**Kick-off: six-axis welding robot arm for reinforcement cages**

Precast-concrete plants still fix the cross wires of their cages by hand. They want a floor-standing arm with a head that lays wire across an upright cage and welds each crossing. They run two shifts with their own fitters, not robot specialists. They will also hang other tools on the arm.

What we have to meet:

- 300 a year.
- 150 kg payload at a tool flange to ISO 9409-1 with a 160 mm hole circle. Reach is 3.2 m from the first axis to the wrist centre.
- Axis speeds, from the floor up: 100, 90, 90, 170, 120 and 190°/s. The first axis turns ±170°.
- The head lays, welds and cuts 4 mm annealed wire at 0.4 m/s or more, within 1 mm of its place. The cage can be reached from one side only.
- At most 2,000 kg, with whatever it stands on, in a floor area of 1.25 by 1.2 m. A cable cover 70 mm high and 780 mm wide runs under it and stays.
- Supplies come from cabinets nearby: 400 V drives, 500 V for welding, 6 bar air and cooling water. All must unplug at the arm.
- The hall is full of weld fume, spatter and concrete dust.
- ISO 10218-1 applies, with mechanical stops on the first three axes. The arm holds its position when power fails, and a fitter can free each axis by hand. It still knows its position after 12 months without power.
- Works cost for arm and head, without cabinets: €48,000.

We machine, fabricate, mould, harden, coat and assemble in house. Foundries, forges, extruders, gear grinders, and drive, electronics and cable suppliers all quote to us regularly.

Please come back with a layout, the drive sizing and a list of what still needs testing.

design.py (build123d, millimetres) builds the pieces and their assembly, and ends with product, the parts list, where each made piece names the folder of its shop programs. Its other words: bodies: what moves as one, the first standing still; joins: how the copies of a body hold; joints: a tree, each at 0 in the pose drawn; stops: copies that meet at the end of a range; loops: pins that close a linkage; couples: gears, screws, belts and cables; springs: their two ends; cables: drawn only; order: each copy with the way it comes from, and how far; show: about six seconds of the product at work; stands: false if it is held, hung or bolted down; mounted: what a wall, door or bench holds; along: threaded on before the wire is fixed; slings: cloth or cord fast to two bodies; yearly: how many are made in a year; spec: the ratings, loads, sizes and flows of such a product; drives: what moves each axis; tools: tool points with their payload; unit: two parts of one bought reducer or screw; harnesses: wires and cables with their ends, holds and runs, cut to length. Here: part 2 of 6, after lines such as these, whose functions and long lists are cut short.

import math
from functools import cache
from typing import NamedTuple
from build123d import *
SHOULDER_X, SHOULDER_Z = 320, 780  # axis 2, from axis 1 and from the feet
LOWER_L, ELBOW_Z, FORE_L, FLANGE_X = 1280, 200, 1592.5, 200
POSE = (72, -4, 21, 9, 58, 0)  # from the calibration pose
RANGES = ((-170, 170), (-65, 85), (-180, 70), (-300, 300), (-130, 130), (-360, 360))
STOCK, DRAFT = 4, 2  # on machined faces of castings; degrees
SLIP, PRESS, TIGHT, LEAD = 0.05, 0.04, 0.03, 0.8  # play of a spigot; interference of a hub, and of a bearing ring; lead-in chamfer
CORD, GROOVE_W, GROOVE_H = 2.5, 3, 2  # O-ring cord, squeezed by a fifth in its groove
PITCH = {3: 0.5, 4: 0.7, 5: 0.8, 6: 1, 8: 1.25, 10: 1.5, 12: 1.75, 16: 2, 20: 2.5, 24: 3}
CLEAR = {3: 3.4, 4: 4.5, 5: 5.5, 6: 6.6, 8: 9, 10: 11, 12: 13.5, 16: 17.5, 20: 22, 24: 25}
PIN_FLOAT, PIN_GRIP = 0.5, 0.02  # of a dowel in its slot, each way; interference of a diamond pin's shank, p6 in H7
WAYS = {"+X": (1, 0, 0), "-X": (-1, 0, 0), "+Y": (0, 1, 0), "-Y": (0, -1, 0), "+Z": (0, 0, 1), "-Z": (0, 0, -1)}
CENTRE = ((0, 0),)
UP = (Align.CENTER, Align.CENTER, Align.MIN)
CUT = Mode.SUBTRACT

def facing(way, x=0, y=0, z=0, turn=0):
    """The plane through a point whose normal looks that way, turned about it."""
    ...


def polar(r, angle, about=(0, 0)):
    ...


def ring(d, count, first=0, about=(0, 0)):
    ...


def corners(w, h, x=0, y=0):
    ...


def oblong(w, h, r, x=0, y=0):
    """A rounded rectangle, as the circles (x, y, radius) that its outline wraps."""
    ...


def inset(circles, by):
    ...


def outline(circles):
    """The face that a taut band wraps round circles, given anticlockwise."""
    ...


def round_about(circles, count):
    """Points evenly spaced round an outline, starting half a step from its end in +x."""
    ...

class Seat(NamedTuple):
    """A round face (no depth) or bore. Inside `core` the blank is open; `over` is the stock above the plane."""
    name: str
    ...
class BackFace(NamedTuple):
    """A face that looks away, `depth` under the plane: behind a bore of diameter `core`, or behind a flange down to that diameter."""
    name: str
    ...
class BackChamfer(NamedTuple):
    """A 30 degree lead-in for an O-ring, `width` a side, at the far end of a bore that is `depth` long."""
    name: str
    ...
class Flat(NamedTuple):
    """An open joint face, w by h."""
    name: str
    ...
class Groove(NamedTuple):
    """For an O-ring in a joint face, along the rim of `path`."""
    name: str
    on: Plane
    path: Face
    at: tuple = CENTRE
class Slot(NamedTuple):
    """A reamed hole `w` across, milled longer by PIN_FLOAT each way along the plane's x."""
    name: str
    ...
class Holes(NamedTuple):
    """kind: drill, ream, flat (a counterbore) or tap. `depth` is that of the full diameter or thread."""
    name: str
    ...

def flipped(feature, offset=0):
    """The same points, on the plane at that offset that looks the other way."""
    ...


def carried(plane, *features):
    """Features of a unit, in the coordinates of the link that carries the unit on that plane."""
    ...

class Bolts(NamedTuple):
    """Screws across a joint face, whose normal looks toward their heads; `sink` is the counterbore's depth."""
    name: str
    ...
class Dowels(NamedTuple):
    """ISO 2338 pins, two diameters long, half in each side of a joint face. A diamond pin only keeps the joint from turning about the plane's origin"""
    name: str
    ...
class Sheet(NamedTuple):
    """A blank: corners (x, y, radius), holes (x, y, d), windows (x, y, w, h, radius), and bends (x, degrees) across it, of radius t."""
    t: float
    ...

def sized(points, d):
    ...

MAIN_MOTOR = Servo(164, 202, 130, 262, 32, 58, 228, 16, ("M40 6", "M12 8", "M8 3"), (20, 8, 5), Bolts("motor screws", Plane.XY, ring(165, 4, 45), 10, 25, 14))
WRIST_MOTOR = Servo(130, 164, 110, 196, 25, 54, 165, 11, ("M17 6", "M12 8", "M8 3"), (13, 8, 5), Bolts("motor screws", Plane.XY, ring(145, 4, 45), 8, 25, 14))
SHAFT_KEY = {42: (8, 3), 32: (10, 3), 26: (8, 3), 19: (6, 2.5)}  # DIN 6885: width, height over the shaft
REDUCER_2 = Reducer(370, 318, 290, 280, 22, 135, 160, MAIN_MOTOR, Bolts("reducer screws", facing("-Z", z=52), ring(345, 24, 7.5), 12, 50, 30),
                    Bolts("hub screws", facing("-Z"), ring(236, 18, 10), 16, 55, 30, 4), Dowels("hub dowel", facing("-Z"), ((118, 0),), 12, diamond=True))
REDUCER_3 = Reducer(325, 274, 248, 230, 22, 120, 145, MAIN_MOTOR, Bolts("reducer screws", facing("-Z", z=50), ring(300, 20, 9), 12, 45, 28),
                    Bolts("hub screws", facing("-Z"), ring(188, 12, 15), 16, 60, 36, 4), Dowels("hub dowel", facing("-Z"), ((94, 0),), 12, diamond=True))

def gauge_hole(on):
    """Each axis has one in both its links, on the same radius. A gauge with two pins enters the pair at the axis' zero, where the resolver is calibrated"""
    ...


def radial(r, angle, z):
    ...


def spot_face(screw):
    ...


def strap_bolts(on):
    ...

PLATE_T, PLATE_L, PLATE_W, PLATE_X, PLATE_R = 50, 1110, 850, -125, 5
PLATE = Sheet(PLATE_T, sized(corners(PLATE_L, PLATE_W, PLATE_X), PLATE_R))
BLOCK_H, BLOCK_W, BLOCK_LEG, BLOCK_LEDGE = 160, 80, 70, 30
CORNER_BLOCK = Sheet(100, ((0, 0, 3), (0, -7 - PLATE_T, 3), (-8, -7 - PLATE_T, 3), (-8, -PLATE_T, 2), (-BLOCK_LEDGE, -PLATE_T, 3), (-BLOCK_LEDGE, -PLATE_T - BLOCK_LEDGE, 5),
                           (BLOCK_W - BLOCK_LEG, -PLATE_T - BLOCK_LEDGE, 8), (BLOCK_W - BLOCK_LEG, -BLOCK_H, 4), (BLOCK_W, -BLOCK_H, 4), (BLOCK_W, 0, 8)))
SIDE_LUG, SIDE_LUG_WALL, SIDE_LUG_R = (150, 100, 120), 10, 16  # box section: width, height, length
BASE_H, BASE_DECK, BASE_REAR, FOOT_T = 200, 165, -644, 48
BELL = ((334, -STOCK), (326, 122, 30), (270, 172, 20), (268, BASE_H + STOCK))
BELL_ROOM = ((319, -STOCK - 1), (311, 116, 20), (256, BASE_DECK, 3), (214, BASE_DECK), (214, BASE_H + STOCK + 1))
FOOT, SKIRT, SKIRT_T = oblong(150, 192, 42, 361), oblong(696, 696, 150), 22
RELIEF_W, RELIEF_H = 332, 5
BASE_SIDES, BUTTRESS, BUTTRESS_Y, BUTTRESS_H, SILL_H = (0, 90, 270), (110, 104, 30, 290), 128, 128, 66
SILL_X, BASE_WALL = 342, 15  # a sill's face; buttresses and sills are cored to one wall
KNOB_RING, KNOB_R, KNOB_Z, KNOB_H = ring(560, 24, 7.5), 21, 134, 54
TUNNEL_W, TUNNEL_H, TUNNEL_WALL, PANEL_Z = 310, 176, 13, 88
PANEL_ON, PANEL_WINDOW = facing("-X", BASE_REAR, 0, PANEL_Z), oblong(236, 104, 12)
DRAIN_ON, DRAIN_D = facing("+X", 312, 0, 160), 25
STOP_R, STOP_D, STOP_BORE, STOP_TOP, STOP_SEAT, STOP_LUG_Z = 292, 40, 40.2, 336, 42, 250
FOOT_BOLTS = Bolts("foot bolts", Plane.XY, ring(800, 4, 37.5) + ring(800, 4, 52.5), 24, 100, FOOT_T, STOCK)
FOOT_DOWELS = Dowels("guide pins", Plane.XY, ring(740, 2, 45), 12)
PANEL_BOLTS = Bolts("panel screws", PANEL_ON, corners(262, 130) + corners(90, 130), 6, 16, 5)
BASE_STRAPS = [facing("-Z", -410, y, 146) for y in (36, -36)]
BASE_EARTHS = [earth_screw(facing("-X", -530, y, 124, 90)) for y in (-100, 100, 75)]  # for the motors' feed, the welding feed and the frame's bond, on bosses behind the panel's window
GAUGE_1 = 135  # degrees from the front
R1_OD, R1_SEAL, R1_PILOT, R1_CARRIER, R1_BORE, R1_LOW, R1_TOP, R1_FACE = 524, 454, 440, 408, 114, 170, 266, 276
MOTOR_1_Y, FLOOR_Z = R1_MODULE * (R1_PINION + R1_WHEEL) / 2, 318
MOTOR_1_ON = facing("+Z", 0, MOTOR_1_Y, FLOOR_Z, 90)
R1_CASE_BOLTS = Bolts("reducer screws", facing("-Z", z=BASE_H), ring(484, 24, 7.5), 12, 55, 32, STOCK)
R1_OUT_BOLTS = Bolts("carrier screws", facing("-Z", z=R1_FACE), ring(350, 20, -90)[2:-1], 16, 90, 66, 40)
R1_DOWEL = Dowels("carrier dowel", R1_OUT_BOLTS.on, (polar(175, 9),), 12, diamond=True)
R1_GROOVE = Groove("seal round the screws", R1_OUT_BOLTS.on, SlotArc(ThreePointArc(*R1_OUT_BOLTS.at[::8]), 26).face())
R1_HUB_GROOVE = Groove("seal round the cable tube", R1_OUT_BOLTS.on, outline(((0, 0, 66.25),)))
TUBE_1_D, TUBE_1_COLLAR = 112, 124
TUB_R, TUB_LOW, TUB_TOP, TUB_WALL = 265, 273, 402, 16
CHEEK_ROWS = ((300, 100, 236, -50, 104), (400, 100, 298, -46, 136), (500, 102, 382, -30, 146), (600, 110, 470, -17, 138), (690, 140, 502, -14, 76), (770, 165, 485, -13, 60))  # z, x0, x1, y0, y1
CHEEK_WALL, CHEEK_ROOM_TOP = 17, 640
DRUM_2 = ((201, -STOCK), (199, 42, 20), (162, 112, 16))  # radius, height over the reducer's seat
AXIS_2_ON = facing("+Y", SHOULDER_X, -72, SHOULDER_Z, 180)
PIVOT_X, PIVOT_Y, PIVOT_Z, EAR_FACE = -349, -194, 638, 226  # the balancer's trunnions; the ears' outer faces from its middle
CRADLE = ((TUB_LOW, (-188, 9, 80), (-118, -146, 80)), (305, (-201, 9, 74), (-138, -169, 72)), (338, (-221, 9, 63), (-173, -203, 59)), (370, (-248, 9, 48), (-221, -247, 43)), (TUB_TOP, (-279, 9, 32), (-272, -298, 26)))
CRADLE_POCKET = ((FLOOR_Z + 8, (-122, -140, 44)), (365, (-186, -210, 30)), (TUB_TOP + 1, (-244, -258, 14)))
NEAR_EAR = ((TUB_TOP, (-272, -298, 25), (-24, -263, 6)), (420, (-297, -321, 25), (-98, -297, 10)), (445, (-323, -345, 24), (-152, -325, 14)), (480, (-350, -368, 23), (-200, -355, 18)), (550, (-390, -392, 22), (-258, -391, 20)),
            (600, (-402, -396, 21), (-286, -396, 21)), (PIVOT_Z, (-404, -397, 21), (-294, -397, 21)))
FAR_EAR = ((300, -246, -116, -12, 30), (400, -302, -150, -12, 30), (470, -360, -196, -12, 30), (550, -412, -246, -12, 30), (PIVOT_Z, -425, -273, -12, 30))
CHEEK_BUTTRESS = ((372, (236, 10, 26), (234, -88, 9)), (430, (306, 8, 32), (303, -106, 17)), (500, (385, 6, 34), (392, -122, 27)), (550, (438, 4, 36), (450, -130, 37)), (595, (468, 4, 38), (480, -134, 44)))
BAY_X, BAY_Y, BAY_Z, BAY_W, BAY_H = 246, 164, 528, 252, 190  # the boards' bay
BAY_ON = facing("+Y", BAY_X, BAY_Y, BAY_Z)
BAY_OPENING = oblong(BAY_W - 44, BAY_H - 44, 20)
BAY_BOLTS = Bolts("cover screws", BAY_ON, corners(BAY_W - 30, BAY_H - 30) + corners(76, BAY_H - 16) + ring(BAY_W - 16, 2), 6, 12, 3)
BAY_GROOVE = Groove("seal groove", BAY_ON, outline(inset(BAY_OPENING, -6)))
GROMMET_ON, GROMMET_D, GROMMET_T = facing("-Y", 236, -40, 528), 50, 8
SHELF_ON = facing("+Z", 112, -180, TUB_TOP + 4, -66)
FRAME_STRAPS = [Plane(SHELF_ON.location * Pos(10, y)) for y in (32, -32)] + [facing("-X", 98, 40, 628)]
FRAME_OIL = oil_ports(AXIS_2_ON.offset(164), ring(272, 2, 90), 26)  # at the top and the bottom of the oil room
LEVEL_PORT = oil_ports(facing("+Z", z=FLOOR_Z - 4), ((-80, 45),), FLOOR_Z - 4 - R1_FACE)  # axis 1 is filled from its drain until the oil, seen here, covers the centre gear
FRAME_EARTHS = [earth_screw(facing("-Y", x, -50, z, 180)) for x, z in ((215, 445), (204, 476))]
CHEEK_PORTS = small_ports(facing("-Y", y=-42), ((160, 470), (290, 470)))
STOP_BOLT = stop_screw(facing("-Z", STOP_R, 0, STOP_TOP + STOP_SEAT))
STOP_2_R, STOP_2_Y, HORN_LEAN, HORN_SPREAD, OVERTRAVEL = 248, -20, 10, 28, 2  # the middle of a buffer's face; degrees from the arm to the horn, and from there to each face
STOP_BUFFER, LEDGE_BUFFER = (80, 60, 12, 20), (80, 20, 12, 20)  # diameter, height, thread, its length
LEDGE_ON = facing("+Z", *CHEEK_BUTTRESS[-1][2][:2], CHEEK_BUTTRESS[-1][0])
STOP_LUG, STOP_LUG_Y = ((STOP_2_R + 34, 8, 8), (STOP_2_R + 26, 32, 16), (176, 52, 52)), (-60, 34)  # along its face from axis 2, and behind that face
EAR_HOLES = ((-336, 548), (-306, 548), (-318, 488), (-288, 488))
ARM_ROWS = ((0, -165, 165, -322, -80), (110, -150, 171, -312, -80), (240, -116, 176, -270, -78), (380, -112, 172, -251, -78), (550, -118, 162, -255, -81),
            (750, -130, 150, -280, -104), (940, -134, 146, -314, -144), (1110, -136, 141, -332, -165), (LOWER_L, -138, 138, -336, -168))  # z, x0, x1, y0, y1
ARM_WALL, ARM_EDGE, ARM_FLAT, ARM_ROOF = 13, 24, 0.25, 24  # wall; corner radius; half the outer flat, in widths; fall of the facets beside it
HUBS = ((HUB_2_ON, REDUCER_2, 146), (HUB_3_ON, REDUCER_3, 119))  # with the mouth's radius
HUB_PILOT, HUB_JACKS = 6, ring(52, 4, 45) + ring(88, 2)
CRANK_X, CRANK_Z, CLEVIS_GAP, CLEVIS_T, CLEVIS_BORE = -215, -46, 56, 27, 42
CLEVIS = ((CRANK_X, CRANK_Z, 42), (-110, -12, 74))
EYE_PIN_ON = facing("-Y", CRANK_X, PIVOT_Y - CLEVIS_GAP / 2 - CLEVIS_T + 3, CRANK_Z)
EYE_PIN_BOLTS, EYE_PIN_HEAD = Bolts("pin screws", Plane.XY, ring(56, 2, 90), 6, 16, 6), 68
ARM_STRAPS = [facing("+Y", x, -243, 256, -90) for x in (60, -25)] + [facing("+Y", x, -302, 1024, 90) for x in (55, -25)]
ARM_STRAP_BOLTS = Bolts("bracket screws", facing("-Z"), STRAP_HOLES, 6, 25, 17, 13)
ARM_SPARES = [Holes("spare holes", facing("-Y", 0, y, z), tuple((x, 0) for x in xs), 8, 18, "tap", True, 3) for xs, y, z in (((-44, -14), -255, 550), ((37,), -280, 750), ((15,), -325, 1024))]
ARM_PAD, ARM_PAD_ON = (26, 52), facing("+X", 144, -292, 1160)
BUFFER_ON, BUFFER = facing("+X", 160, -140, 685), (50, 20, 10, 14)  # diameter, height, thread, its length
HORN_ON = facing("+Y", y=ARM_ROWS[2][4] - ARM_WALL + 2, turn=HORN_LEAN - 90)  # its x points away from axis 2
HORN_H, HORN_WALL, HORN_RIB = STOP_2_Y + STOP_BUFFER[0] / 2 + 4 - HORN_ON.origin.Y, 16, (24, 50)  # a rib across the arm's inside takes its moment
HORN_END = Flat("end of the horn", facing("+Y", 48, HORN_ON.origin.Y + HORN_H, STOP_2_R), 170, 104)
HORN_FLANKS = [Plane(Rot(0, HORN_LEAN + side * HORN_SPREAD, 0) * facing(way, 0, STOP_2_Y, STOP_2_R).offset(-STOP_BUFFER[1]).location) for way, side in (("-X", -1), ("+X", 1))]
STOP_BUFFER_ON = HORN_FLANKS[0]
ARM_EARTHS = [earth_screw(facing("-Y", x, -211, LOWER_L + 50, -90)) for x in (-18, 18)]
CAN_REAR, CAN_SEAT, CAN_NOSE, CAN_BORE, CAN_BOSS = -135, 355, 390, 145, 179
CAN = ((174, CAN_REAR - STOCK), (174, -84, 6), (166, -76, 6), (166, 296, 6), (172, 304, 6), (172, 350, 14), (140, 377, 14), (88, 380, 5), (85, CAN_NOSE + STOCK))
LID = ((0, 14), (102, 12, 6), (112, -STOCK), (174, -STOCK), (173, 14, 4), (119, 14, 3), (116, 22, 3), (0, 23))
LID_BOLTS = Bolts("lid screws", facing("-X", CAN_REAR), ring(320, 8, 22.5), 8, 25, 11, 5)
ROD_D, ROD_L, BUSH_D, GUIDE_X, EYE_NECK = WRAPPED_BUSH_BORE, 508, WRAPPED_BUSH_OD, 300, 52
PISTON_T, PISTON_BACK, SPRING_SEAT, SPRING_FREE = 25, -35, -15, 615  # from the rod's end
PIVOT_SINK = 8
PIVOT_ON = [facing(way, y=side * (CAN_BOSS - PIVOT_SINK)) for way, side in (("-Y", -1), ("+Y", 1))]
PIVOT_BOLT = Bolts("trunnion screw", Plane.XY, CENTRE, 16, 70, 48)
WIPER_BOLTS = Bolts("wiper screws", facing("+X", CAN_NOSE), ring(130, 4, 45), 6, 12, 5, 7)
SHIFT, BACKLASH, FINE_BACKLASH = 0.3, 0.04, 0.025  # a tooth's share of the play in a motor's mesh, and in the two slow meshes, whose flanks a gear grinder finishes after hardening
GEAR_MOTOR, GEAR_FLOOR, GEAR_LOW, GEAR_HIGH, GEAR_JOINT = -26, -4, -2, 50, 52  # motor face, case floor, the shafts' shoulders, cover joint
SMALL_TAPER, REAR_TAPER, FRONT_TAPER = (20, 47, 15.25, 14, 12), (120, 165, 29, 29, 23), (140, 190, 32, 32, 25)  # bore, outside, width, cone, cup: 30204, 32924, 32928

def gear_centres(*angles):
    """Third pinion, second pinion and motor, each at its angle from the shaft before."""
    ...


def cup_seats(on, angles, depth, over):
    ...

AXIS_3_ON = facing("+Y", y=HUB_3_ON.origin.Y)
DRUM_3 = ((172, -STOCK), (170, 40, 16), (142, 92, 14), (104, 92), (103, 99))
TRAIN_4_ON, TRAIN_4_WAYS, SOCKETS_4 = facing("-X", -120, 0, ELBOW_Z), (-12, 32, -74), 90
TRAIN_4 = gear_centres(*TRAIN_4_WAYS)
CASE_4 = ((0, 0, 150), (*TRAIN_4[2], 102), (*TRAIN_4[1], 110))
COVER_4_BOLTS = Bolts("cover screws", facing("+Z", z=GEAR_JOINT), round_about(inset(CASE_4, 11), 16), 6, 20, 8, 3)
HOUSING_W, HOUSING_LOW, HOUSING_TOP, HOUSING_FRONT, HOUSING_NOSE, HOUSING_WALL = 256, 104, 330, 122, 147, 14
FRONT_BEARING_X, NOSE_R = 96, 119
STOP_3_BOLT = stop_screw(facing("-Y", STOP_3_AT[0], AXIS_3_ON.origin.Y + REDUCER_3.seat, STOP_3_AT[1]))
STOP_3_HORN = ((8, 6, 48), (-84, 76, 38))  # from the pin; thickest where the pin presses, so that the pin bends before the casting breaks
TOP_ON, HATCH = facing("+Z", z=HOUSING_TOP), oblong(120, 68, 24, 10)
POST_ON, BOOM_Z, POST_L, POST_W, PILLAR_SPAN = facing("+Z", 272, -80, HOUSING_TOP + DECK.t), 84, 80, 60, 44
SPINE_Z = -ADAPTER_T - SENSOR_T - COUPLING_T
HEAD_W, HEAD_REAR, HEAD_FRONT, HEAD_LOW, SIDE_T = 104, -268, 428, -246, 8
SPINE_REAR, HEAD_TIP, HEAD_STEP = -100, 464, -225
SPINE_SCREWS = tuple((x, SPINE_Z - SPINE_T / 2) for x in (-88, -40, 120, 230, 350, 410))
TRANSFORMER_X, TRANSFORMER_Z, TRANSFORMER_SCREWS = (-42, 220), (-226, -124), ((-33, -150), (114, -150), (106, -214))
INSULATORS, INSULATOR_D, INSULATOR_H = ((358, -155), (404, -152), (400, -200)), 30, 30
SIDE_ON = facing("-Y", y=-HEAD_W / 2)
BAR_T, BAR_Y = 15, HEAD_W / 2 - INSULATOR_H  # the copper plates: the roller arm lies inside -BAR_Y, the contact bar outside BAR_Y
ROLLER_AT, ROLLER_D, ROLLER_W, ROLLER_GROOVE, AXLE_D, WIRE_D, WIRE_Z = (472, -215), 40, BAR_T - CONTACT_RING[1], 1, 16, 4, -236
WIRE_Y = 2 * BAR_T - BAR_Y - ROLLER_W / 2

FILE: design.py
# The wire is fed out straight over the shoe's flat floor, and the first cross wire folds its end onto the roller.
# The shear cuts a guide's length before the end of a pass, and the roller draws the tail out and welds it on
GUIDE_D, GUIDE_WALL, GUIDE_START, GUIDE_END = 12, 3.5, 24, 444
SHOE_REAR, SHOE_FRONT, SHOE_TOP, SHOE_FLOOR = 422, 486, -190, WIRE_Z - WIRE_D / 2 - 0.5
SHOE = Sheet(20, ((SHOE_REAR, HEAD_LOW, 2), (456, HEAD_LOW, 20), (SHOE_FRONT, SHOE_FLOOR - 5, 2), (SHOE_FRONT, SHOE_FLOOR, 2), (GUIDE_END, SHOE_FLOOR, 1), (GUIDE_END, SHOE_TOP, 2), (SHOE_REAR, SHOE_TOP, 2)))
SHOE_BOLTS = Bolts("shoe screws", facing("-Y", y=BAR_T - BAR_Y), ring(17, 2, 90, (433, -207)), 6, 25, BAR_T)
GUIDE_BOLTS = Bolts("guide screws", facing("-Z", 200, WIRE_Y, TRANSFORMER_Z[0]), ring(28, 2, 90), 5, 30, 23)
GUIDE_CLAMP = Bolts("clamp screw", Plane.XY.offset(GUIDE_BOLTS.grip), CENTRE, 5, 8, 0, washer=1)  # its tip bears on the guide
PRIMARY_X, PRIMARY_FACE, PRIMARY_H = 8, 56, 8  # the transformer's slanted rear face carries a sealed, touch-proof socket for the 500 V feed
PRIMARY_ON = Plane(Pos(PRIMARY_X, -28, TRANSFORMER_Z[0] + PRIMARY_FACE / 2) * Rot(0, -135, 0))
WATER_PORTS = ((46, -32), (80, -32))

# ---- Wire feeder, in the head's tail. The wire passes an inlet, three straightening rolls, a knurled feed roll with its sprung pressure roll, and the shear.
# It is live, so the rolls hang under a plastic deck, the shear stands on insulators and its cylinder on a plastic tail plate
RUN = 0.2  # play of a roll or lever on its sleeve, and at each face
ROLL_D, ROLL_W, ROLL_BORE, CARRIER_T, SLEEVE_FLANGE = 22, 10, 10, 10, 1.5
ROLL_REACH, SLEEVE_L = (ROLL_D + WIRE_D) / 2 - ROLLER_GROOVE, ROLL_W + 2 * RUN  # from a roll's axis to the wire's
FEEDER_ON = Plane.XY.offset(WIRE_Z + ROLL_W / 2 + RUN + SLEEVE_L)  # the deck's underside
FEED_D, FEED_HUB = 58, (22, 9)  # 2.5 N m at 165 rpm push the wire with 86 N at 0.5 m/s
FEED_AT = (-98, WIRE_Y - (FEED_D + WIRE_D) / 2)
FEED_MOTOR_D, FEED_MOTOR_L, FEED_PILOT, FEED_SHAFT, FEED_SHAFT_L, FEED_FLAT = 40, 86, 24, 10, 30, 4.5
SET_SCREW = (5, PITCH[5], 6, 2.5)  # DIN 913: diameter, pitch, length, socket
FEEDER_DECK = Sheet(12, ((-220, -HEAD_W / 2, 2), (-77, -HEAD_W / 2, 2), (-77, -8, 2), (-94, -8, 3), (-94, HEAD_W / 2, 2), (-220, HEAD_W / 2, 2)), sized((FEED_AT,), FEED_PILOT + RUN))
FEEDER_TOP = FEEDER_ON.offset(FEEDER_DECK.t)
FEEDER_SCREWS = tuple((x, FEEDER_ON.origin.Z + FEEDER_DECK.t / 2) for x in (-196, -136))
FEED_MOTOR_BOLTS = flipped(Bolts("motor screws", FEEDER_TOP, ring(33, 4, 45, FEED_AT), 4, 20, FEEDER_DECK.t))
INLET, INLET_X = (12, 32, 23), -214
INLET_BOLTS = Bolts("inlet screws", FEEDER_ON, ring(21, 2, 90, (INLET_X, WIRE_Y)), 5, 20, FEEDER_DECK.t)
# The middle roll stands 0.3 into the wire's way, which bends the coil's set out of it. The pressure roll stands further in, so that the wire lifts its arm off the stop and is pinched with 230 N
BITE, PINCH_BITE = 0.3, 1
STRAIGHTENING_ROLLS = ((-192, WIRE_Y - ROLL_REACH), (-168, WIRE_Y + ROLL_REACH - BITE), (-144, WIRE_Y - ROLL_REACH))
PINCH_AT, PINCH_X, PINCH_STOP, PINCH_PLAY = (FEED_AT[0], WIRE_Y + ROLL_REACH - PINCH_BITE), -122, 16, 1
PINCH_PIVOT = (PINCH_X, PINCH_AT[1])
PINCH_SPRING, PINCH_SPRING_X, PINCH_SPRING_Y = (10, 1.8, 6, 29), (-154, -130), 42
STRAIGHTENER = Sheet(CARRIER_T, ((-204, -22, 3), (-135, -22, 3), (-135, 4, 3), (PINCH_SPRING_X[0], 24, 5), (PINCH_SPRING_X[0], 50, 2), (-204, 50, 3)))
STRAIGHTENER_ON, PINCH_ARM_ON = FEEDER_ON.offset(-CARRIER_T), FEEDER_ON.offset(-CARRIER_T - RUN)
STRAIGHTENER_BOLTS = flipped(Bolts("straightener screws", FEEDER_ON, ((-168, -13), (-184, 30)), 5, 20, CARRIER_T))
PINCH_ARM = Sheet(CARRIER_T, ((PINCH_SPRING_X[1], 5, 7), (-91, 5, 7), (-91, 22, 7), (-114, 26, 4), (-114, 50, 4), (PINCH_SPRING_X[1], 50, 2)))
PINCH_DOWEL = flipped(Dowels("stop pin", FEEDER_ON, ((PINCH_X, PINCH_AT[1] + PINCH_STOP),), 6))
PINCH_PILOTS = [Dowels("spring pilot", facing(way, x, PINCH_SPRING_Y, PINCH_ARM_ON.origin.Z + CARRIER_T / 2), CENTRE, 6) for way, x in zip(("+X", "-X"), PINCH_SPRING_X)]
ROLL_BOLTS, PINCH_ROLL_BOLT, PINCH_PIVOT_BOLT = (flipped(Bolts("sleeve screws", on, at, 5, 20, SLEEVE_L + SLEEVE_FLANGE))
                                                 for on, at in ((STRAIGHTENER_ON, STRAIGHTENING_ROLLS), (PINCH_ARM_ON, (PINCH_AT,)), (FEEDER_ON, (PINCH_PIVOT,))))
# The shear: the wire runs through a cross hole in a fixed, hardened pin and on through the eye of a lever that turns on it.
# At 6 bar the cylinder gives 480 N, and the edge 5 kN over 4.6 mm; the annealed wire takes 3.8 kN
SHEAR_AT, DIE_D, DIE_HOLE, SHEAR_EYE, SHEAR_ARM, SHEAR_LEAN, SHEAR_T, SHEAR_STROKE = (-58, WIRE_Z), 16, 4.5, 12.5, 84, 10, 10, 50
SHEAR_BACK, SHEAR_Y = 35, BAR_Y - BAR_T - RUN - SHEAR_T / 2  # the stroke at which the lever stands square to the rod; the lever's middle
SHEAR_ENDS = [SHEAR_LEAN + math.degrees(math.atan((SHEAR_BACK - stroke) / SHEAR_ARM)) for stroke in (0, SHEAR_STROKE)]
SHEAR_MIDWAY, SHEAR_SWING = 90 + sum(SHEAR_ENDS) / 2, (SHEAR_ENDS[0] - SHEAR_ENDS[1]) / 2
SHEAR_INSULATORS = ((-32, -186), (-32, -218))
DIE_HOLDER = Sheet(BAR_T, ((-71, -248, 8), (-45, -248, 8), (-45, -227, 3), (-21, -227, 4), (-21, -176, 4), (-45, -176, 6), (-71, -216, 10)))
DIE_HOLDER_ON = facing("-Y", y=BAR_Y)
DIE_BOLT = Bolts("die screw", facing("-X", SHEAR_AT[0], BAR_Y - BAR_T / 2, WIRE_Z), CENTRE, 6, 25, 13)  # it crosses the die, and takes its torque
# Compact cylinder to ISO 21287, bore 32, with a fork to DIN 71752 on its M10 x 1.25 rod end
CYLINDER_BORE, CYLINDER_W, CYLINDER_L, CYLINDER_ROD, CYLINDER_NOSE, CYLINDER_CAP = 32, 47, 94, 12, 7, 14
FORK_W, FORK_L, FORK_PIN, FORK_THREAD = 20, 40, 10, (10, 1.25, 19)
FORK_ON = Plane(Pos(SHEAR_AT[0], SHEAR_Y, WIRE_Z) * Rot(0, -SHEAR_LEAN, 0) * facing("+X", -SHEAR_BACK - FORK_L, 0, SHEAR_ARM).location)
CYLINDER_ON = FORK_ON.offset(-CYLINDER_NOSE - CYLINDER_L)  # its rear face
AIR_PORTS = [facing("-X", -CYLINDER_W / 2 - 14, -8, z) for z in (CYLINDER_CAP + 16, CYLINDER_L - CYLINDER_CAP)]
FORK_DOWEL = Dowels("fork pin", facing("-X", z=FORK_L), CENTRE, FORK_PIN)
TAIL = (HEAD_W, 50, 15)
TAIL_ON = Plane(Pos(0, -SHEAR_Y, 0) * CYLINDER_ON.offset(-TAIL[2]).location)
TAIL_SCREWS = tuple((p.X, p.Z) for p in (TAIL_ON.from_local_coords((0, y, TAIL[2] / 2)) for y in (-14, 14)))
CYLINDER_BOLTS = Bolts("cylinder screws", facing("-Z"), corners(32.5, 32.5), 6, 25, TAIL[2])
# A guard under the rolls keeps fingers and the bundle out of them. It hangs on the side plates by four ears
FEED_GUARD_T, FEED_GUARD_H, FEED_GUARD_X, FEED_GUARD_EARS, FEED_GUARD_Z, FEED_GUARD_EAR = 2, 38, (-206, -86), (-166, -112), -216, 7
FEED_GUARD_BOLTS = Bolts("guard screws", SIDE_ON.offset(SIDE_T), tuple((x, FEED_GUARD_Z) for x in FEED_GUARD_EARS), 5, 8, FEED_GUARD_T)
FEED_GUARD_ON = Plane((0, -HEAD_W / 2 - SIDE_T - FEED_GUARD_T, FEED_GUARD_Z), x_dir=(0, 0, -1), z_dir=(0, 1, 0))
HEAD_STRAP = facing("+Y", -12, HEAD_W / 2 + SIDE_T, -150, 90)
SIDE = Sheet(SIDE_T, ((HEAD_FRONT, SPINE_Z, 4), (SPINE_REAR - 4, SPINE_Z, 20), (HEAD_REAR, -158, 10), (HEAD_REAR + 8, -211, 8), (-208, HEAD_STEP, 20), (-68, HEAD_STEP, 4), (-58, HEAD_LOW, 4),
                      (336, HEAD_LOW, 4), (346, HEAD_STEP, 4), (HEAD_TIP, HEAD_STEP, 4), (HEAD_TIP, -182, 6), (HEAD_FRONT, -176, 4)),
             sized(SPINE_SCREWS + FEEDER_SCREWS + TAIL_SCREWS, CLEAR[6]) + sized(TRANSFORMER_SCREWS + INSULATORS + SHEAR_INSULATORS, CLEAR[8]),
             ((-86, -181, 52, 52, 4), (-80, -134, 40, 14, 4), (269, -169, 110, 84, 4), (41, -231, 90, 14, 4), (232, -231, 184, 14, 4),
              *((x, z, w, h, 4) for x, w in ((41, 90), (173, 66)) for z, h in ((-134, 14), (-183, 56)))),
             cutouts=(((-120, -124, 5), (-232, -158, 5), (-232, -203, 5), (-120, -203, 5)),))

# ---- Where each link stands
FRAME = Pos(0, 0, BLOCK_H)
BASE = FRAME * Rot(0, 0, -POSE[0])
LOWER = FRAME * Pos(SHOULDER_X, 0, SHOULDER_Z) * Rot(0, POSE[1], 0)
ELBOW = LOWER * Pos(0, 0, LOWER_L) * Rot(0, POSE[2], 0)
POST = ELBOW * POST_ON.location
BOOM = POST * facing("+X", -POST_L / 2, 0, BOOM_Z).location
FORE = ELBOW * Pos(0, 0, ELBOW_Z) * Rot(POSE[3], 0, 0)
WRIST = FORE * Pos(FORE_L, 0, 0)
TILT = WRIST * Rot(0, POSE[4], 0)
TOOL = TILT * Rot(POSE[5], 0, 0)
HEAD = TOOL * Pos(FLANGE_X, 0, 0) * Rot(0, -90, 0)
PULL = (LOWER * Pos(CRANK_X, PIVOT_Y, CRANK_Z)).position - (FRAME * Pos(PIVOT_X, PIVOT_Y, PIVOT_Z)).position
BALANCER = FRAME * Pos(PIVOT_X, PIVOT_Y, PIVOT_Z) * Rot(0, -math.degrees(math.atan2(PULL.Z, PULL.X)), 0)
EYE = BALANCER * Pos(PULL.length, 0, 0)
ROD = EYE * facing("+X", -EYE_NECK - ROD_L).location
SPRING_L = CAN_SEAT - (PULL.length - EYE_NECK - ROD_L + SPRING_SEAT)


# ======== Features that many pieces share. Each works on the part that is being built.
def polygon(points, on=Plane.XY):
    """A face through corners (u, v), rounded where a corner has a radius as well."""
    with BuildSketch() as sketch:
        Polygon(*(p[:2] for p in points), align=None)
        for p in points:
            if len(p) > 2:
                fillet(sketch.vertices().sort_by_distance((*p[:2], 0))[0], p[2])
    face = sketch.face()
    return on * (face if face.normal_at().Z > 0 else -face)


def turned(profile, on=Plane.XY, mode=Mode.ADD):
    """Revolves (radius, height) about the plane's normal."""
    return revolve(polygon(profile, Plane(on.location * Plane.XZ.location)), Axis(on.origin, on.z_dir), mode=mode)


def solid_of(profile):
    return ((0, profile[0][1]), *profile, (0, profile[-1][1]))


def sleeve(bore, outside, low, high):
    return ((bore / 2, low), (outside / 2, low), (outside / 2, high), (bore / 2, high))


def pad(circles, on, height, edge=0, draft=DRAFT, mode=Mode.ADD):
    """A drafted boss on a plane, or on each of a list, its top edge rounded."""
    with BuildPart() as boss:
        extrude(outline(circles), height, taper=draft)
        if edge:
            fillet(boss.edges().group_by(Axis.Z)[-1], edge)
    add([plane.location * boss.solid() for plane in (on if isinstance(on, list) else [on])], mode=mode)


def block(x, y, z, mode=Mode.ADD):
    with Locations((sum(x) / 2, sum(y) / 2, sum(z) / 2)):
        Box(abs(x[1] - x[0]), abs(y[1] - y[0]), abs(z[1] - z[0]), mode=mode)


def round_end(section, x, z, turn):
    """Closes a limb with the half of its end section that lies beyond x, swung half round a line along y."""
    half = split(section, Plane.YZ.offset(x), mode=Mode.PRIVATE)
    revolve(half.faces(), Axis((x, 0, z), (0, turn, 0)), 180)


def machine(*cuts):
    tools = []
    for cut in cuts:
        with BuildPart() as tool:
            if isinstance(cut, Flat):
                Box(cut.w, cut.h, STOCK + 2, align=UP)
            elif isinstance(cut, Groove):
                outer, inner = (Face(cut.path.outer_wire().offset_2d(side * GROOVE_W / 2)) for side in (1, -1))
                extrude(outer - inner, GROOVE_H, dir=WAYS["-Z"])
            elif isinstance(cut, Slot):
                extrude(outline(sized(ring(2 * PIN_FLOAT, 2), cut.w / 2)), cut.depth, dir=WAYS["-Z"])
            else:
                turned(cut.section())
        tools += [cut.on.location * Pos(*at) * tool.solid() for at in cut.at]
    if tools:
        add(tools, mode=CUT)


def cast(outside, rooms, cuts):
    with BuildPart() as piece:
        add(outside)
        for room in rooms:
            add(room, mode=CUT)
        machine(*cuts)
    return piece.part


def lathed(profile, *cuts):
    with BuildPart() as piece:
        turned(profile)
        machine(*cuts)
    return piece.part


def blank(sheet):
    with BuildSketch() as flat:
        add(polygon(sheet.rim))
        for x, y, d in sheet.holes:
            with Locations((x, y)):
                Circle(d / 2, mode=CUT)
        for x, y, w, h, r in sheet.windows:
            with Locations((x, y)):
                RectangleRounded(w, h, r, mode=CUT)
        for cutout in sheet.cutouts:
            add(polygon(cutout), mode=CUT)
    return flat.sketch


def folded(sheet, *cuts):
    """Sheet metal: the blank lies on z = 0 up to its first bend, and each flange follows its bend."""
    rest, place = blank(sheet), Location()
    with BuildPart() as piece:
        for x, angle in sheet.bends:
            allowance = sheet.allowance(angle)
            start, centre = x - allowance / 2, 2 * sheet.t if angle > 0 else -sheet.t
            flange = extrude(split(rest, Plane.YZ.offset(start), Keep.BOTTOM, mode=Mode.PRIVATE).faces(), sheet.t, dir=(0, 0, 1), mode=Mode.PRIVATE)
            bend = revolve(flange.faces().sort_by(Axis.X)[-1], Axis((start, 0, centre), (0, -angle, 0)), abs(angle), mode=Mode.PRIVATE)
            add([place * flange, place * bend])
            rest = split(rest, Plane.YZ.offset(start + allowance), mode=Mode.PRIVATE)
            place *= Pos(start, 0, centre) * Rot(0, -angle, 0) * Pos(-start - allowance, 0, -centre)
        add(place * extrude(rest.faces(), sheet.t, dir=(0, 0, 1), mode=Mode.PRIVATE))
        machine(*cuts)
    return piece.part


def tip_radius(module, count, shift):
    return module * (count / 2 + 1 + shift)


def teeth(module, count, shift, low, high, backlash=BACKLASH):
    """Cuts the gaps of a 20 degree involute wheel, one tooth centred on +x."""
    alpha = math.radians(20)
    base, root, tip = module * count / 2 * math.cos(alpha), module * (count / 2 - 1.25 + shift), tip_radius(module, count, shift) + 0.1

    def half(r):
        roll = math.acos(min(1, base / r))
        return math.degrees((math.pi / 2 + 2 * shift * math.tan(alpha) - backlash / module) / count + math.tan(alpha) - alpha - math.tan(roll) + roll)

    start, step = max(base, root), 360 / count
    radii = [start + (tip - start) * (k / 5) ** 1.5 for k in range(6)]
    left, right = [polar(r, half(r)) for r in radii], [polar(r, step - half(r)) for r in radii]
    floor = [polar(root, half(root)), polar(root, step - half(root))] if root < base else []
    with BuildSketch() as gap:
        with BuildLine():
            Spline(*left)
            Polyline(left[-1], polar(tip + 1, step / 2), right[-1])
            Spline(*right)
            Polyline(left[0], *floor, right[0])
        make_face()
        if floor:
            fillet(gap.vertices().sort_by_distance((0, 0, 0))[:2], 0.38 * module)
    cutter = extrude(Pos(0, 0, low) * gap.sketch, high - low, dir=(0, 0, 1), mode=Mode.PRIVATE)
    with PolarLocations(0, count):
        add(cutter, mode=CUT)


def keyway(shaft, low, high):
    width, proud = SHAFT_KEY[shaft]
    block((0, shaft / 2 + proud + 0.3), (-width / 2, width / 2), (low, high), CUT)


# ======== Seats that the bought drives ask of a casting
def motor_seat(motor, wall):
    """Cut from the gear side of the wall that the motor stands on."""
    inner = facing("-Z", z=-wall)
    return [Seat("motor pilot", inner, motor.spigot, wall + STOCK + 1, motor.spigot - 2 * STOCK, LEAD, 1), BackFace("motor face", inner, motor.corner + 2, motor.spigot, wall),
            BackChamfer("motor lead-in", inner, motor.spigot, wall)]


def reducer_seat(unit, face):
    on = unit.case.on
    return [Seat("reducer face", on, face, core=unit.pilot - 2 * STOCK), Seat("reducer pilot", on, unit.pilot, unit.step + 1 - unit.seat, unit.back, LEAD, 0.5),
            Seat("reducer room", facing("-Z", z=unit.step), unit.back + 4, unit.length + 2 - STOCK - unit.step, unit.back + 2 - 2 * STOCK),
            Seat("reducer floor", facing("-Z", z=unit.length + 3), unit.back + 4, core=unit.motor.spigot - 2 * STOCK), unit.case.tapped(),
            *carried(Plane.XY.offset(unit.motor_z), *motor_seat(unit.motor, unit.motor_z - unit.length - 3))]


def motor_threads(on, motor):
    """Blind, so that no oil follows the screws. They are drilled from the motor's side, through a jig that sits in the pilot."""
    return carried(on, motor.bolts.tapped())[0]


def reducer_room(unit):
    """The cored room behind a reducer's seat."""
    pilot, back, bore, floor = unit.pilot / 2 - STOCK, unit.back / 2 + 2 - STOCK, unit.motor.spigot / 2 - STOCK, unit.length + 3 - STOCK
    return solid_of(((pilot, unit.seat - STOCK - 1), (pilot, unit.step - STOCK), (back, unit.step - STOCK), (back, floor), (bore, floor), (bore, unit.motor_z + STOCK + 1)))


def gear_seats(angles):
    return [*cup_seats(facing("+Z", z=GEAR_FLOOR), angles, SMALL_TAPER[2] + GEAR_FLOOR - GEAR_LOW, 1),
            *carried(gear_motor(gear_centres(*angles)), *motor_seat(WRIST_MOTOR, GEAR_FLOOR - GEAR_MOTOR))]


def gear_motor(centres, turn=0):
    return facing("-Z", *centres[2], GEAR_MOTOR, turn)


def joint_face(circles, on):
    xs, ys = ([c[k] + side * c[2] for c in circles for side in (-1, 1)] for k in (0, 1))
    return Flat("joint face", on, math.ceil(max(xs) - min(xs)) + 10, math.ceil(max(ys) - min(ys)) + 10, ((round((max(xs) + min(xs)) / 2), round((max(ys) + min(ys)) / 2)),))


# ======== Base
PLATE_HOLES = [FOOT_BOLTS.tapped(PLATE_T), FOOT_DOWELS.below()]
ANCHOR_HOLE = Holes("anchor hole", facing("+Y", BLOCK_W - BLOCK_LEG / 2, 0, CORNER_BLOCK.t / 2), CENTRE, CLEAR[20], BLOCK_H, through=True)
SIDE_LUG_HOLES = Holes("fixing holes", facing("+X", SIDE_LUG[0] / 2, 0, SIDE_LUG[2] / 2), ring(64, 2, 90), CLEAR[16], SIDE_LUG_WALL, through=True)


def make_mounting_plate():
    return folded(PLATE, *carried(Plane.XY.offset(PLATE_T), *PLATE_HOLES))


def make_corner_block():
    return folded(CORNER_BLOCK, ANCHOR_HOLE)


def make_side_lug():
    section = oblong(*SIDE_LUG[:2], SIDE_LUG_R)
    with BuildPart() as side_lug:
        extrude(outline(section) - outline(inset(section, SIDE_LUG_WALL)), SIDE_LUG[2])
        machine(SIDE_LUG_HOLES)
    return side_lug.part


def buttresses(wall, low):
    places = [facing("+Z", *polar(BUTTRESS_Y, turn + side), low, turn) for turn in BASE_SIDES for side in (-90, 90)]
    pad(inset(oblong(*BUTTRESS), wall), places, BUTTRESS_H - wall - low, 0 if wall else 12, 6)

@cache
def base_outside():
    sole = Plane.XY.offset(-STOCK)
    with BuildPart() as base:
        turned(solid_of(BELL))
        pad(SKIRT, sole, SKIRT_T + STOCK, 8)
        pad(FOOT, [facing("+Z", z=-STOCK, turn=turn) for turn in range(45, 360, 90)], FOOT_T + 2 * STOCK - 1, 8)
        buttresses(0, -STOCK)
        pad(oblong(50, 200, 14, SILL_X - 25), [facing("+Z", z=-STOCK, turn=turn) for turn in BASE_SIDES], SILL_H + STOCK, 8)
        pad(((0, 0, KNOB_R),), [facing("+Z", x, y, KNOB_Z) for x, y in KNOB_RING], KNOB_H, 10, 4)
        pad(oblong(400, TUNNEL_W + 10, 20, BASE_REAR + 203), sole, TUNNEL_H + STOCK, 10, 1.5)
        pad(oblong(290, 158, 14), PANEL_ON.offset(-14), 14 + STOCK, draft=0)
        pad(oblong(46, 52, 12, -STOP_R - 4), Plane.XY.offset(120), STOP_LUG_Z - 120, 6)  # fixed stop of axis 1
        pad(((0, 0, 22), (0, -34, 24)), DRAIN_ON.offset(-40), 40, draft=0)
    return base.part


@cache
def base_room():
    with BuildPart() as room:
        turned(solid_of(BELL_ROOM))
        buttresses(BASE_WALL, -STOCK - 1)
        pad(oblong(50, 2 * BUTTRESS_Y, 8, SILL_X - 25 - BASE_WALL), [facing("+Z", z=-STOCK - 1, turn=turn) for turn in BASE_SIDES], SILL_H - BASE_WALL + STOCK + 1, 5)
        pad(oblong(380, TUNNEL_W + 10 - 2 * TUNNEL_WALL, 16, BASE_REAR + 214), Plane.XY.offset(-STOCK - 1), TUNNEL_H - TUNNEL_WALL + STOCK + 1, 8, 1.5)
        pad(PANEL_WINDOW, PANEL_ON.offset(-40), 41 + STOCK, draft=0)
        for on in BASE_STRAPS:
            pad(oblong(56, 34, 10, -9), on.offset(-20), 20, 3, mode=CUT)
        for screw in BASE_EARTHS:
            pad(((0, 0, 10), (-34, 0, 14)), screw.on.offset(-20), 22, draft=0, mode=CUT)
    return room.part


BASE_CLAMPS = [Holes("clamping holes", facing("+Z", z=BASE_H), ring(484, 12, 15), 8, BASE_H - BASE_DECK, "tap", True, STOCK + 1),
               Holes("clamping holes", facing("+Z", z=FOOT_T + STOCK - 1), ring(820, 4, 45), 8, FOOT_T + 2 * STOCK, "tap", True)]  # they hold the casting on the mill
BASE_JIG = [*BASE_CLAMPS, Holes("drain port", DRAIN_ON, CENTRE, DRAIN_D, 52), *(strap_bolts(on).tapped() for on in BASE_STRAPS)]
BASE_CUTS = [Flat("feet", facing("-Z", -144), 1020, 730), R1_CASE_BOLTS.counterbore(), FOOT_DOWELS.above(), FOOT_DOWELS.slot(),
             Seat("reducer face", facing("+Z", z=BASE_H), 540, core=428), Seat("reducer pilot", facing("+Z", z=BASE_H), R1_PILOT, BASE_H - BASE_DECK + 1, 428, LEAD, 0.5),
             R1_CASE_BOLTS.clearance().from_behind(), FOOT_BOLTS.clearance().from_behind(), FOOT_BOLTS.counterbore(), Flat("panel face", PANEL_ON, 300, 168), PANEL_BOLTS.tapped(), *map(spot_face, BASE_EARTHS)]
BASE_RELIEFS = [Flat("relief", facing("-Z", *polar(310, turn), RELIEF_H, turn), 110, RELIEF_W) for turn in BASE_SIDES]
BASE_LAST = [*(screw.tapped() for screw in BASE_EARTHS), gauge_hole(radial(BELL[-1][0], GAUGE_1, BASE_H - 7))]


def make_base():
    return cast(base_outside(), [base_room()], BASE_JIG + BASE_CUTS + BASE_RELIEFS + BASE_LAST)


# ======== Frame
def cheek_section(z, x0, x1, y0, y1, wall=0):
    """Widest at y = 0, where the mould parts."""
    x0, x1, y0, y1, lean, r = x0 + wall, x1 - 1.2 * wall, y0 + wall, y1 - wall, 0.05, 8 if wall else 11
    ridge = [] if wall else [(x1, 0)], [] if wall else [(x0, 0)]
    return polygon([(x0 - lean * y0, y0, r), (x1 + lean * y0, y0, r), *ridge[0], (x1 - lean * y1, y1, 2 * r), (x0 + lean * y1, y1, 2 * r), *ridge[1]], Plane.XY.offset(z))


def wrapped(rows):
    return [Pos(0, 0, z) * outline(circles) for z, *circles in rows]


def ear(sections):
    with BuildPart() as limb:
        loft(sections)
        round_end(sections[-1], PIVOT_X, PIVOT_Z, -1)
    return limb.part


def stop_lug():
    """On the rear of the shoulder's drum, widest at y = 0, where the mould parts."""
    lean = RANGES[1][0] + HORN_LEAN - OVERTRAVEL - HORN_SPREAD
    with BuildPart() as stop:
        for way, y, sign in zip(("-Y", "+Y"), STOP_LUG_Y, (1, -1)):
            pad(tuple((u, sign * v, r) for u, v, r in STOP_LUG)[::sign], facing(way, SHOULDER_X, 0, SHOULDER_Z, sign * (90 - lean)), abs(y), 4)
        turned(solid_of(((208, -50), (206, -STOCK + 1))), DRUM_2_ON, CUT)
    return stop.part


def stop_seat(screw, wall=0):
    return [Seat("stop seat", screw.on.offset(STOP_SEAT), STOP_BORE, STOP_SEAT), screw.tapped(wall)]


EAR_ON = [facing(way, PIVOT_X, PIVOT_Y + side * EAR_FACE, PIVOT_Z) for way, side in (("-Y", -1), ("+Y", 1))]
DRUM_2_ON = AXIS_2_ON.offset(REDUCER_2.seat)


@cache
def frame_outside():
    floor, inner = FLOOR_Z - 4, TUB_R - TUB_WALL
    with BuildPart() as frame:
        loft(wrapped((z, (0, 0, TUB_R), *rear) for z, *rear in CRADLE))
        turned(solid_of(((233, TUB_LOW - 5), (235, TUB_LOW))))
        turned(((0, floor), (inner, floor, 10), (inner, TUB_TOP + 1), (0, TUB_TOP + 1)), mode=CUT)
        loft(wrapped((z, (-170, -50, 50), corner, (-70, -150, 60)) for z, corner in CRADLE_POCKET), mode=CUT)
        add(ear(wrapped(NEAR_EAR)))
        pad(oblong(190, 230, 24, 0, MOTOR_1_Y + 20), Plane.XY.offset(FLOOR_Z + 3), 100, draft=0, mode=CUT)  # the rim is open at motor 1
        pad(((0, 0, MAIN_MOTOR.corner / 2 - 1),), MOTOR_1_ON.offset(-6), 8)
        loft([cheek_section(*row) for row in CHEEK_ROWS])
        turned(solid_of(DRUM_2), DRUM_2_ON)
        pad(oblong(BAY_W + 6, BAY_H + 6, 26), BAY_ON.offset(-84), 84 + STOCK)
        loft(wrapped(CHEEK_BUTTRESS))
        add(ear([polygon(sized(((x0, y0), (x1, y0), (x1, y1), (x0, y1)), 14), Plane.XY.offset(z)) for z, x0, x1, y0, y1 in FAR_EAR]))
        for on in EAR_ON:
            pad(((0, 0, 52),), on.offset(-10), 10 + STOCK - 1)
        pad(oblong(80, 124, 14, 4), SHELF_ON.offset(-24), 24, 4)
        pad(oblong(60, 36, 10, -9), FRAME_STRAPS[2].offset(-30), 30, 3)
        pad(((0, 0, 40),), GROMMET_ON.offset(-24), 24, 3)
        pad(((0, 0, 36), (-46, 0, 48)), STOP_BOLT.on.offset(-30), 30 + STOP_SEAT + STOCK - 1)
        pad(((0, 0, 14),), [screw.on.offset(-22) for screw in FRAME_EARTHS], 24)
        pad(((0, 0, 12),), [Plane(CHEEK_PORTS.on.location * Pos(*at, -14)) for at in CHEEK_PORTS.at], 14)
        add(stop_lug())
    return frame.part


@cache
def frame_room():
    with BuildPart() as room:
        loft([cheek_section(*row, CHEEK_WALL) for row in CHEEK_ROWS[:5]])
        block((0, 600), (-100, 200), (FLOOR_Z + 22, CHEEK_ROOM_TOP), Mode.INTERSECT)
        pad(BAY_OPENING, BAY_ON.offset(-68), 69 + STOCK, draft=0)
        turned(solid_of(((188, -40), (188, 42), (164, 70), (164, 140))), DRUM_2_ON, CUT)
        pad(((0, 0, GROMMET_D / 2),), GROMMET_ON.offset(-50), 51, draft=0)
        pad(((0, 0, GROMMET_D / 2 + 7),), GROMMET_ON.offset(-50), 50 - GROMMET_T, draft=0)
    return room.part


def shoulder_room():
    with BuildPart() as room:
        turned(reducer_room(REDUCER_2), AXIS_2_ON)
    return room.part


FRAME_CLAMPS = [Holes("clamping holes", facing("-Z", z=TUB_LOW), tuple(polar(244, a) for a in (30, 80, 310)), 9, 52, through=True),
                Holes("clamping holes", facing("-Y", y=-418), EAR_HOLES, 9, 84, through=True), Holes("clamping holes", CHEEK_PORTS.on, CHEEK_PORTS.at, 9, 32, through=True),
                flipped(Holes("clamping holes", facing("-Y", y=30), EAR_HOLES, 9, 44, through=True))]  # they hold the casting on the mill, and those in the cheek are plugged
FRAME_JIG = [*FRAME_CLAMPS, Holes("buffer thread", LEDGE_ON, CENTRE, LEDGE_BUFFER[2], LEDGE_BUFFER[3] + 3, "tap"), *(strap_bolts(on).tapped() for on in FRAME_STRAPS)]
FRAME_CUTS = [Seat("seal face", facing("-Z", z=TUB_LOW - 2), 472, core=TUBE_1_D - 2 * STOCK), Seat("carrier pilot", facing("-Z", z=TUB_LOW - 2), R1_CARRIER, R1_FACE - TUB_LOW + 2, TUBE_1_D - 2 * STOCK, LEAD, 0.5),
              Seat("cable tube bore", R1_OUT_BOLTS.on, TUBE_1_D, 47, TUBE_1_D - 2 * STOCK, over=0.5), Seat("collar", R1_OUT_BOLTS.on, TUBE_1_COLLAR, 5, TUBE_1_D, LEAD, 0.5),
              *carried(MOTOR_1_ON, *motor_seat(MAIN_MOTOR, FLOOR_Z - TUB_LOW + 2)), R1_OUT_BOLTS.tapped(), R1_DOWEL.below(), R1_GROOVE, R1_HUB_GROOVE,
              *stop_seat(STOP_BOLT), *map(spot_face, FRAME_EARTHS),
              *carried(AXIS_2_ON, *reducer_seat(REDUCER_2, 408)), *(cut for on in EAR_ON for cut in (Seat("ear face", on, 108), Seat("bush bore", on, BUSH_D, 46, lead=LEAD, over=0.5))),
              Flat("bay face", BAY_ON, BAY_W + 10, BAY_H + 10), BAY_GROOVE, BAY_BOLTS.tapped(), Holes("drain well", FRAME_OIL.on.offset(40), FRAME_OIL.at[1:], 22, 40, "flat"), FRAME_OIL]
FRAME_LAST = [*(motor_threads(on, MAIN_MOTOR) for on in (MOTOR_1_ON, AXIS_2_ON.offset(REDUCER_2.motor_z))), LEVEL_PORT, CHEEK_PORTS, *(screw.tapped() for screw in FRAME_EARTHS),
              gauge_hole(radial(TUB_R, GAUGE_1, TUB_LOW + 14)), gauge_hole(facing("+X", SHOULDER_X + DRUM_2[0][0] - 1, -6, SHOULDER_Z))]


def frame_bores():
    with BuildPart() as bores:
        for y, d in ((0, TUBE_1_D), (MOTOR_1_Y, MAIN_MOTOR.spigot)):
            turned(sleeve(0, d - 2 * STOCK, TUB_LOW - 6, FLOOR_Z + 6), facing("+Z", y=y))
    return bores.part


def make_frame():
    return cast(frame_outside(), [frame_room(), shoulder_room(), frame_bores()], FRAME_JIG + FRAME_CUTS + FRAME_LAST)


# ======== Lower arm
def arm_section(z, x0, x1, y0, y1, wall=0):
    """A box with a three-faceted outer side. Both broad sides rise to x = 0, where the mould parts."""
    middle, flat, lean = (x0 + x1) / 2, ARM_FLAT * (x1 - x0), math.tan(math.radians(1.5))
    x0, x1, y0, y1, r = x0 + wall, x1 - wall, y0 + wall, y1 - wall, ARM_EDGE - wall
    return polygon([(0, y0), (middle + flat, y0 + lean * (middle + flat), 30), (x1, y0 + ARM_ROOF, r), (x1, y1 - lean * x1, r),
                    (0, y1), (x0, y1 + lean * x0, r), (x0, y0 + ARM_ROOF, r), (middle - flat, y0 + lean * (flat - middle), 30)], Plane.XY.offset(z))


def arm_limb(wall):
    sections = [arm_section(*row, wall) for row in ARM_ROWS]
    with BuildPart() as limb:
        loft(sections)
        round_end(sections[0], 0, 0, 1)
        round_end(sections[-1], 0, LOWER_L, -1)
    return limb.part


def horn_section(wall=0):
    """A wedge whose rear flank carries the buffer, or the pocket in it."""
    half = STOP_BUFFER[0] / 2 + 2
    rear, front = ([HORN_ON.to_local_coords(on.from_local_coords((0, end))) for end in (-half, half)] for on in HORN_FLANKS)
    with BuildSketch() as wedge:
        add(polygon([(p.X, p.Y) for p in rear + front]))
        if wall:
            offset(amount=-wall, kind=Kind.INTERSECTION)
        fillet(wedge.vertices(), 3)
    return HORN_ON.offset(wall) * wedge.face()


@cache
def lower_arm_outside():
    with BuildPart() as arm:
        add(arm_limb(0))
        for on, unit, _ in HUBS:
            r, face = unit.carrier / 2, HUB_PILOT + STOCK
            turned(solid_of(((r + 14, -24), (r + 12, face))), on)
            turned(solid_of(((r - 46, -3), (r - 42, face + 1))), on, CUT)
        for side in (-1, 1):
            pad(CLEVIS, facing("-Y", y=PIVOT_Y + side * (CLEVIS_GAP + CLEVIS_T) / 2 + CLEVIS_T / 2), CLEVIS_T, draft=0)
        pad(((0, 0, BUFFER[0] / 2 + 4),), BUFFER_ON.offset(-18), 18, 2)
        extrude(horn_section(), HORN_H + STOCK)
        extrude(horn_section(HORN_WALL), HORN_H, mode=CUT)
        pad(oblong(*ARM_PAD, 5), ARM_PAD_ON.offset(-10), 10, 2)
    return arm.part


@cache
def lower_arm_room():
    with BuildPart() as room:
        add(arm_limb(ARM_WALL))
        for on, unit, mouth in HUBS:
            floor = -unit.output.grip - 3
            turned(solid_of(((mouth + 12, floor), (mouth + 50, 0))), on, CUT)
            turned(sleeve(0, 2 * mouth, -342 - on.origin.Y, floor - 30), on)
        for on in ARM_STRAPS:
            pad(oblong(58, 36, 10, -9), on.offset(-30), 30, 3, mode=CUT)
        pad(oblong(400, HORN_RIB[0], 8), facing("-Y", 0, HORN_ON.origin.Y, STOP_2_R), HORN_RIB[1], 5, mode=CUT)
        pad(((0, 0, 14),), [screw.on.offset(-8) for screw in ARM_EARTHS], 10, mode=CUT)
    return room.part


def hub_cuts(unit):
    on = facing("+Z", z=HUB_PILOT)
    return [Seat("hub face", on, unit.carrier + 32, core=unit.carrier - 88), Seat("carrier pilot", on, unit.carrier, HUB_PILOT, unit.carrier - 92, LEAD, 0.5),
            unit.output.clearance().from_behind(), unit.dowel.above(), unit.output.counterbore()]


LOWER_ARM_CLAMPS = [carried(on, Holes("clamping holes", facing("+Z", z=-3), HUB_JACKS, 8, unit.output.grip, "tap", True))[0] for on, unit, _ in HUBS]  # they also jack a hub off its carrier
LOWER_ARM_JIG = [*LOWER_ARM_CLAMPS, Holes("buffer thread", BUFFER_ON, CENTRE, BUFFER[2], 22, "tap", True),
                 Holes("stop buffer thread", STOP_BUFFER_ON, CENTRE, STOP_BUFFER[2], HORN_WALL + 3, "tap", True)]
LOWER_ARM_CUTS = [*(cut for on, unit, _ in HUBS for cut in carried(on, *hub_cuts(unit))), Seat("pin face", EYE_PIN_ON, EYE_PIN_HEAD + 4),
                  Seat("pin bores", EYE_PIN_ON, CLEVIS_BORE, CLEVIS_GAP + 2 * CLEVIS_T - 2, lead=LEAD, over=0.5), *carried(EYE_PIN_ON, EYE_PIN_BOLTS.tapped()),
                  *(cut for on in ARM_STRAPS for cut in carried(on, *ARM_STRAP_BOLTS.passage())), *ARM_SPARES, *map(spot_face, ARM_EARTHS), HORN_END]
LOWER_ARM_LAST = [*(screw.tapped() for screw in ARM_EARTHS), *(gauge_hole(facing("+X", x1, y1 - 40, z)) for z, _, x1, _, y1 in (ARM_ROWS[0], ARM_ROWS[-1]))]


def make_lower_arm():
    return cast(lower_arm_outside(), [lower_arm_room()], LOWER_ARM_JIG + LOWER_ARM_CUTS + LOWER_ARM_LAST)


# ======== Balancer can
ALONG_X = facing("+X")
LIFT_ON = facing("+Z", 120, 0, 176)


@cache
def can_outside():
    with BuildPart() as can:
        turned(solid_of(CAN), ALONG_X)
        for on in PIVOT_ON:
            pad(((0, 0, 50),), on.offset(-20), 20 + PIVOT_SINK + STOCK - 1, draft=8)
        pad(((0, 0, 20),), LIFT_ON.offset(-16), 16, 2, 8)
        pad(((76, 0, 11), (310, 0, 11)), Plane(Rot(70, 0, 0)).offset(162), 9, 3, 25)  # rib along the near side
    return can.part


def can_room():
    guide = BUSH_D / 2 - STOCK
    with BuildPart() as room:
        turned(solid_of(((CAN_BORE, CAN_REAR - STOCK - 1), (CAN_BORE, CAN_SEAT, 5), (50, CAN_SEAT, 6), (44, GUIDE_X), (guide, GUIDE_X), (guide, CAN_NOSE + STOCK + 1))), ALONG_X)
    return room.part


CAN_CLAMPS = [Holes("vents", facing("+X", 380), ring(210, 4), 9, 36, through=True)]
CAN_JIG = [*CAN_CLAMPS, Holes("lifting eye", LIFT_ON, CENTRE, 10, 20, "tap")]
CAN_CUTS = [Seat("lid face", LID_BOLTS.on, 356, core=2 * CAN_BORE - 2), LID_BOLTS.tapped(), Seat("nose", WIPER_BOLTS.on, 180, core=BUSH_D - 2 * STOCK),
            Seat("guide bore", WIPER_BOLTS.on, BUSH_D, CAN_NOSE - GUIDE_X + 1, BUSH_D - 2 * STOCK, LEAD, 0.5), WIPER_BOLTS.tapped(),
            *(cut for on in PIVOT_ON for cut in (Seat("boss", on.offset(PIVOT_SINK), 100), Seat("trunnion pilot", on.offset(PIVOT_SINK), ROD_D, PIVOT_SINK, lead=LEAD, over=0.5), *carried(on, PIVOT_BOLT.tapped(27))))]


def make_balancer_can():
    return cast(can_outside(), [can_room()], CAN_JIG + CAN_CUTS)


def lid_outside():
    with BuildPart() as lid:
        turned(LID)
    return lid.part


LID_SCREWS = LID_BOLTS._replace(on=Plane.XY)
LID_VENTS = Holes("vents", facing("-Z", z=12), ring(150, 3, 90), 9, 11, through=True)
LID_CUTS = [Flat("joint face", facing("-Z"), 360, 360), LID_VENTS, LID_SCREWS.clearance().from_behind(), LID_SCREWS.counterbore()]


def make_balancer_lid():
    return cast(lid_outside(), [], LID_CUTS)


# ======== Arm housing
def housing_section(wall):
    w, low, top = HOUSING_W / 2, HOUSING_LOW, HOUSING_TOP - 6
    return inset(((w - 40, top - 40, 40), (40 - w, top - 40, 40), (70 - w, low + 70, 70), (w - 70, low + 70, 70)), wall)


@cache
def housing_outside():
    back = TRAIN_4_ON.origin.X - GEAR_MOTOR
    with BuildPart() as housing:
        pad(housing_section(0), facing("+X", back - 5), HOUSING_FRONT - back + 5, 18, 0)
        turned(solid_of(((96, 78), (NOSE_R, 96, 6), (NOSE_R, HOUSING_NOSE + STOCK))), facing("+X", z=ELBOW_Z))
        pad(CASE_4, TRAIN_4_ON.offset(GEAR_MOTOR - 3), GEAR_JOINT - GEAR_MOTOR + 3 + STOCK, draft=0)
        turned(solid_of(DRUM_3), AXIS_3_ON.offset(REDUCER_3.seat))
        pad(oblong(196, 190, 20, 12), TOP_ON.offset(-26), 26 + STOCK, draft=0)
        pad(STOP_3_HORN, STOP_3_BOLT.on.offset(-2), STOP_SEAT + 2, 4)  # horn for the stop pin
        pad(((0, 0, 24),), flipped(STOP_3_BOLT).on, 18, 3, 25)
    return housing.part


@cache
def housing_room():
    rear, front, floor = REAR_TAPER[1] / 2 - STOCK, FRONT_TAPER[1] / 2 - STOCK, TRAIN_4_ON.origin.X - GEAR_FLOOR
    with BuildPart() as room:
        pad(housing_section(HOUSING_WALL), facing("+X", -78), 160, 8, 0)
        turned(solid_of(((164, -10), (164, 40), (138, 60), (138, 93))), AXIS_3_ON.offset(REDUCER_3.seat), CUT)
        pad(oblong(196, 190, 20, 12), TOP_ON.offset(-26), 26, draft=0, mode=CUT)
        turned(solid_of(((rear, floor - 1), (rear, -95), (75, -95), (75, 60), (87, 82), (87, 100), (front, 100), (front, HOUSING_NOSE + STOCK + 1))), facing("+X", z=ELBOW_Z))
        pad(inset(CASE_4, 24), TRAIN_4_ON.offset(GEAR_FLOOR), GEAR_JOINT - GEAR_FLOOR + STOCK + 1, draft=0)
        pad(((*TRAIN_4[2], WRIST_MOTOR.spigot / 2 - STOCK),), TRAIN_4_ON.offset(GEAR_MOTOR - STOCK), 40, draft=0)
        pad(HATCH, TOP_ON.offset(-40), 41 + STOCK, draft=0)
    return room.part


def elbow_room():
    with BuildPart() as room:
        turned(reducer_room(REDUCER_3), AXIS_3_ON)
    return room.part


NOSE_ON = facing("+X", HOUSING_NOSE, 0, ELBOW_Z)
HOUSING_CLAMPS = carried(TRAIN_4_ON, Holes("clamping holes", COVER_4_BOLTS.on, tuple(at for at in round_about(inset(CASE_4, 11), 8) if at[0] > HOUSING_W / 2), 7.5, 82, through=True, over=STOCK + 1))  # in the rim, outside the seal
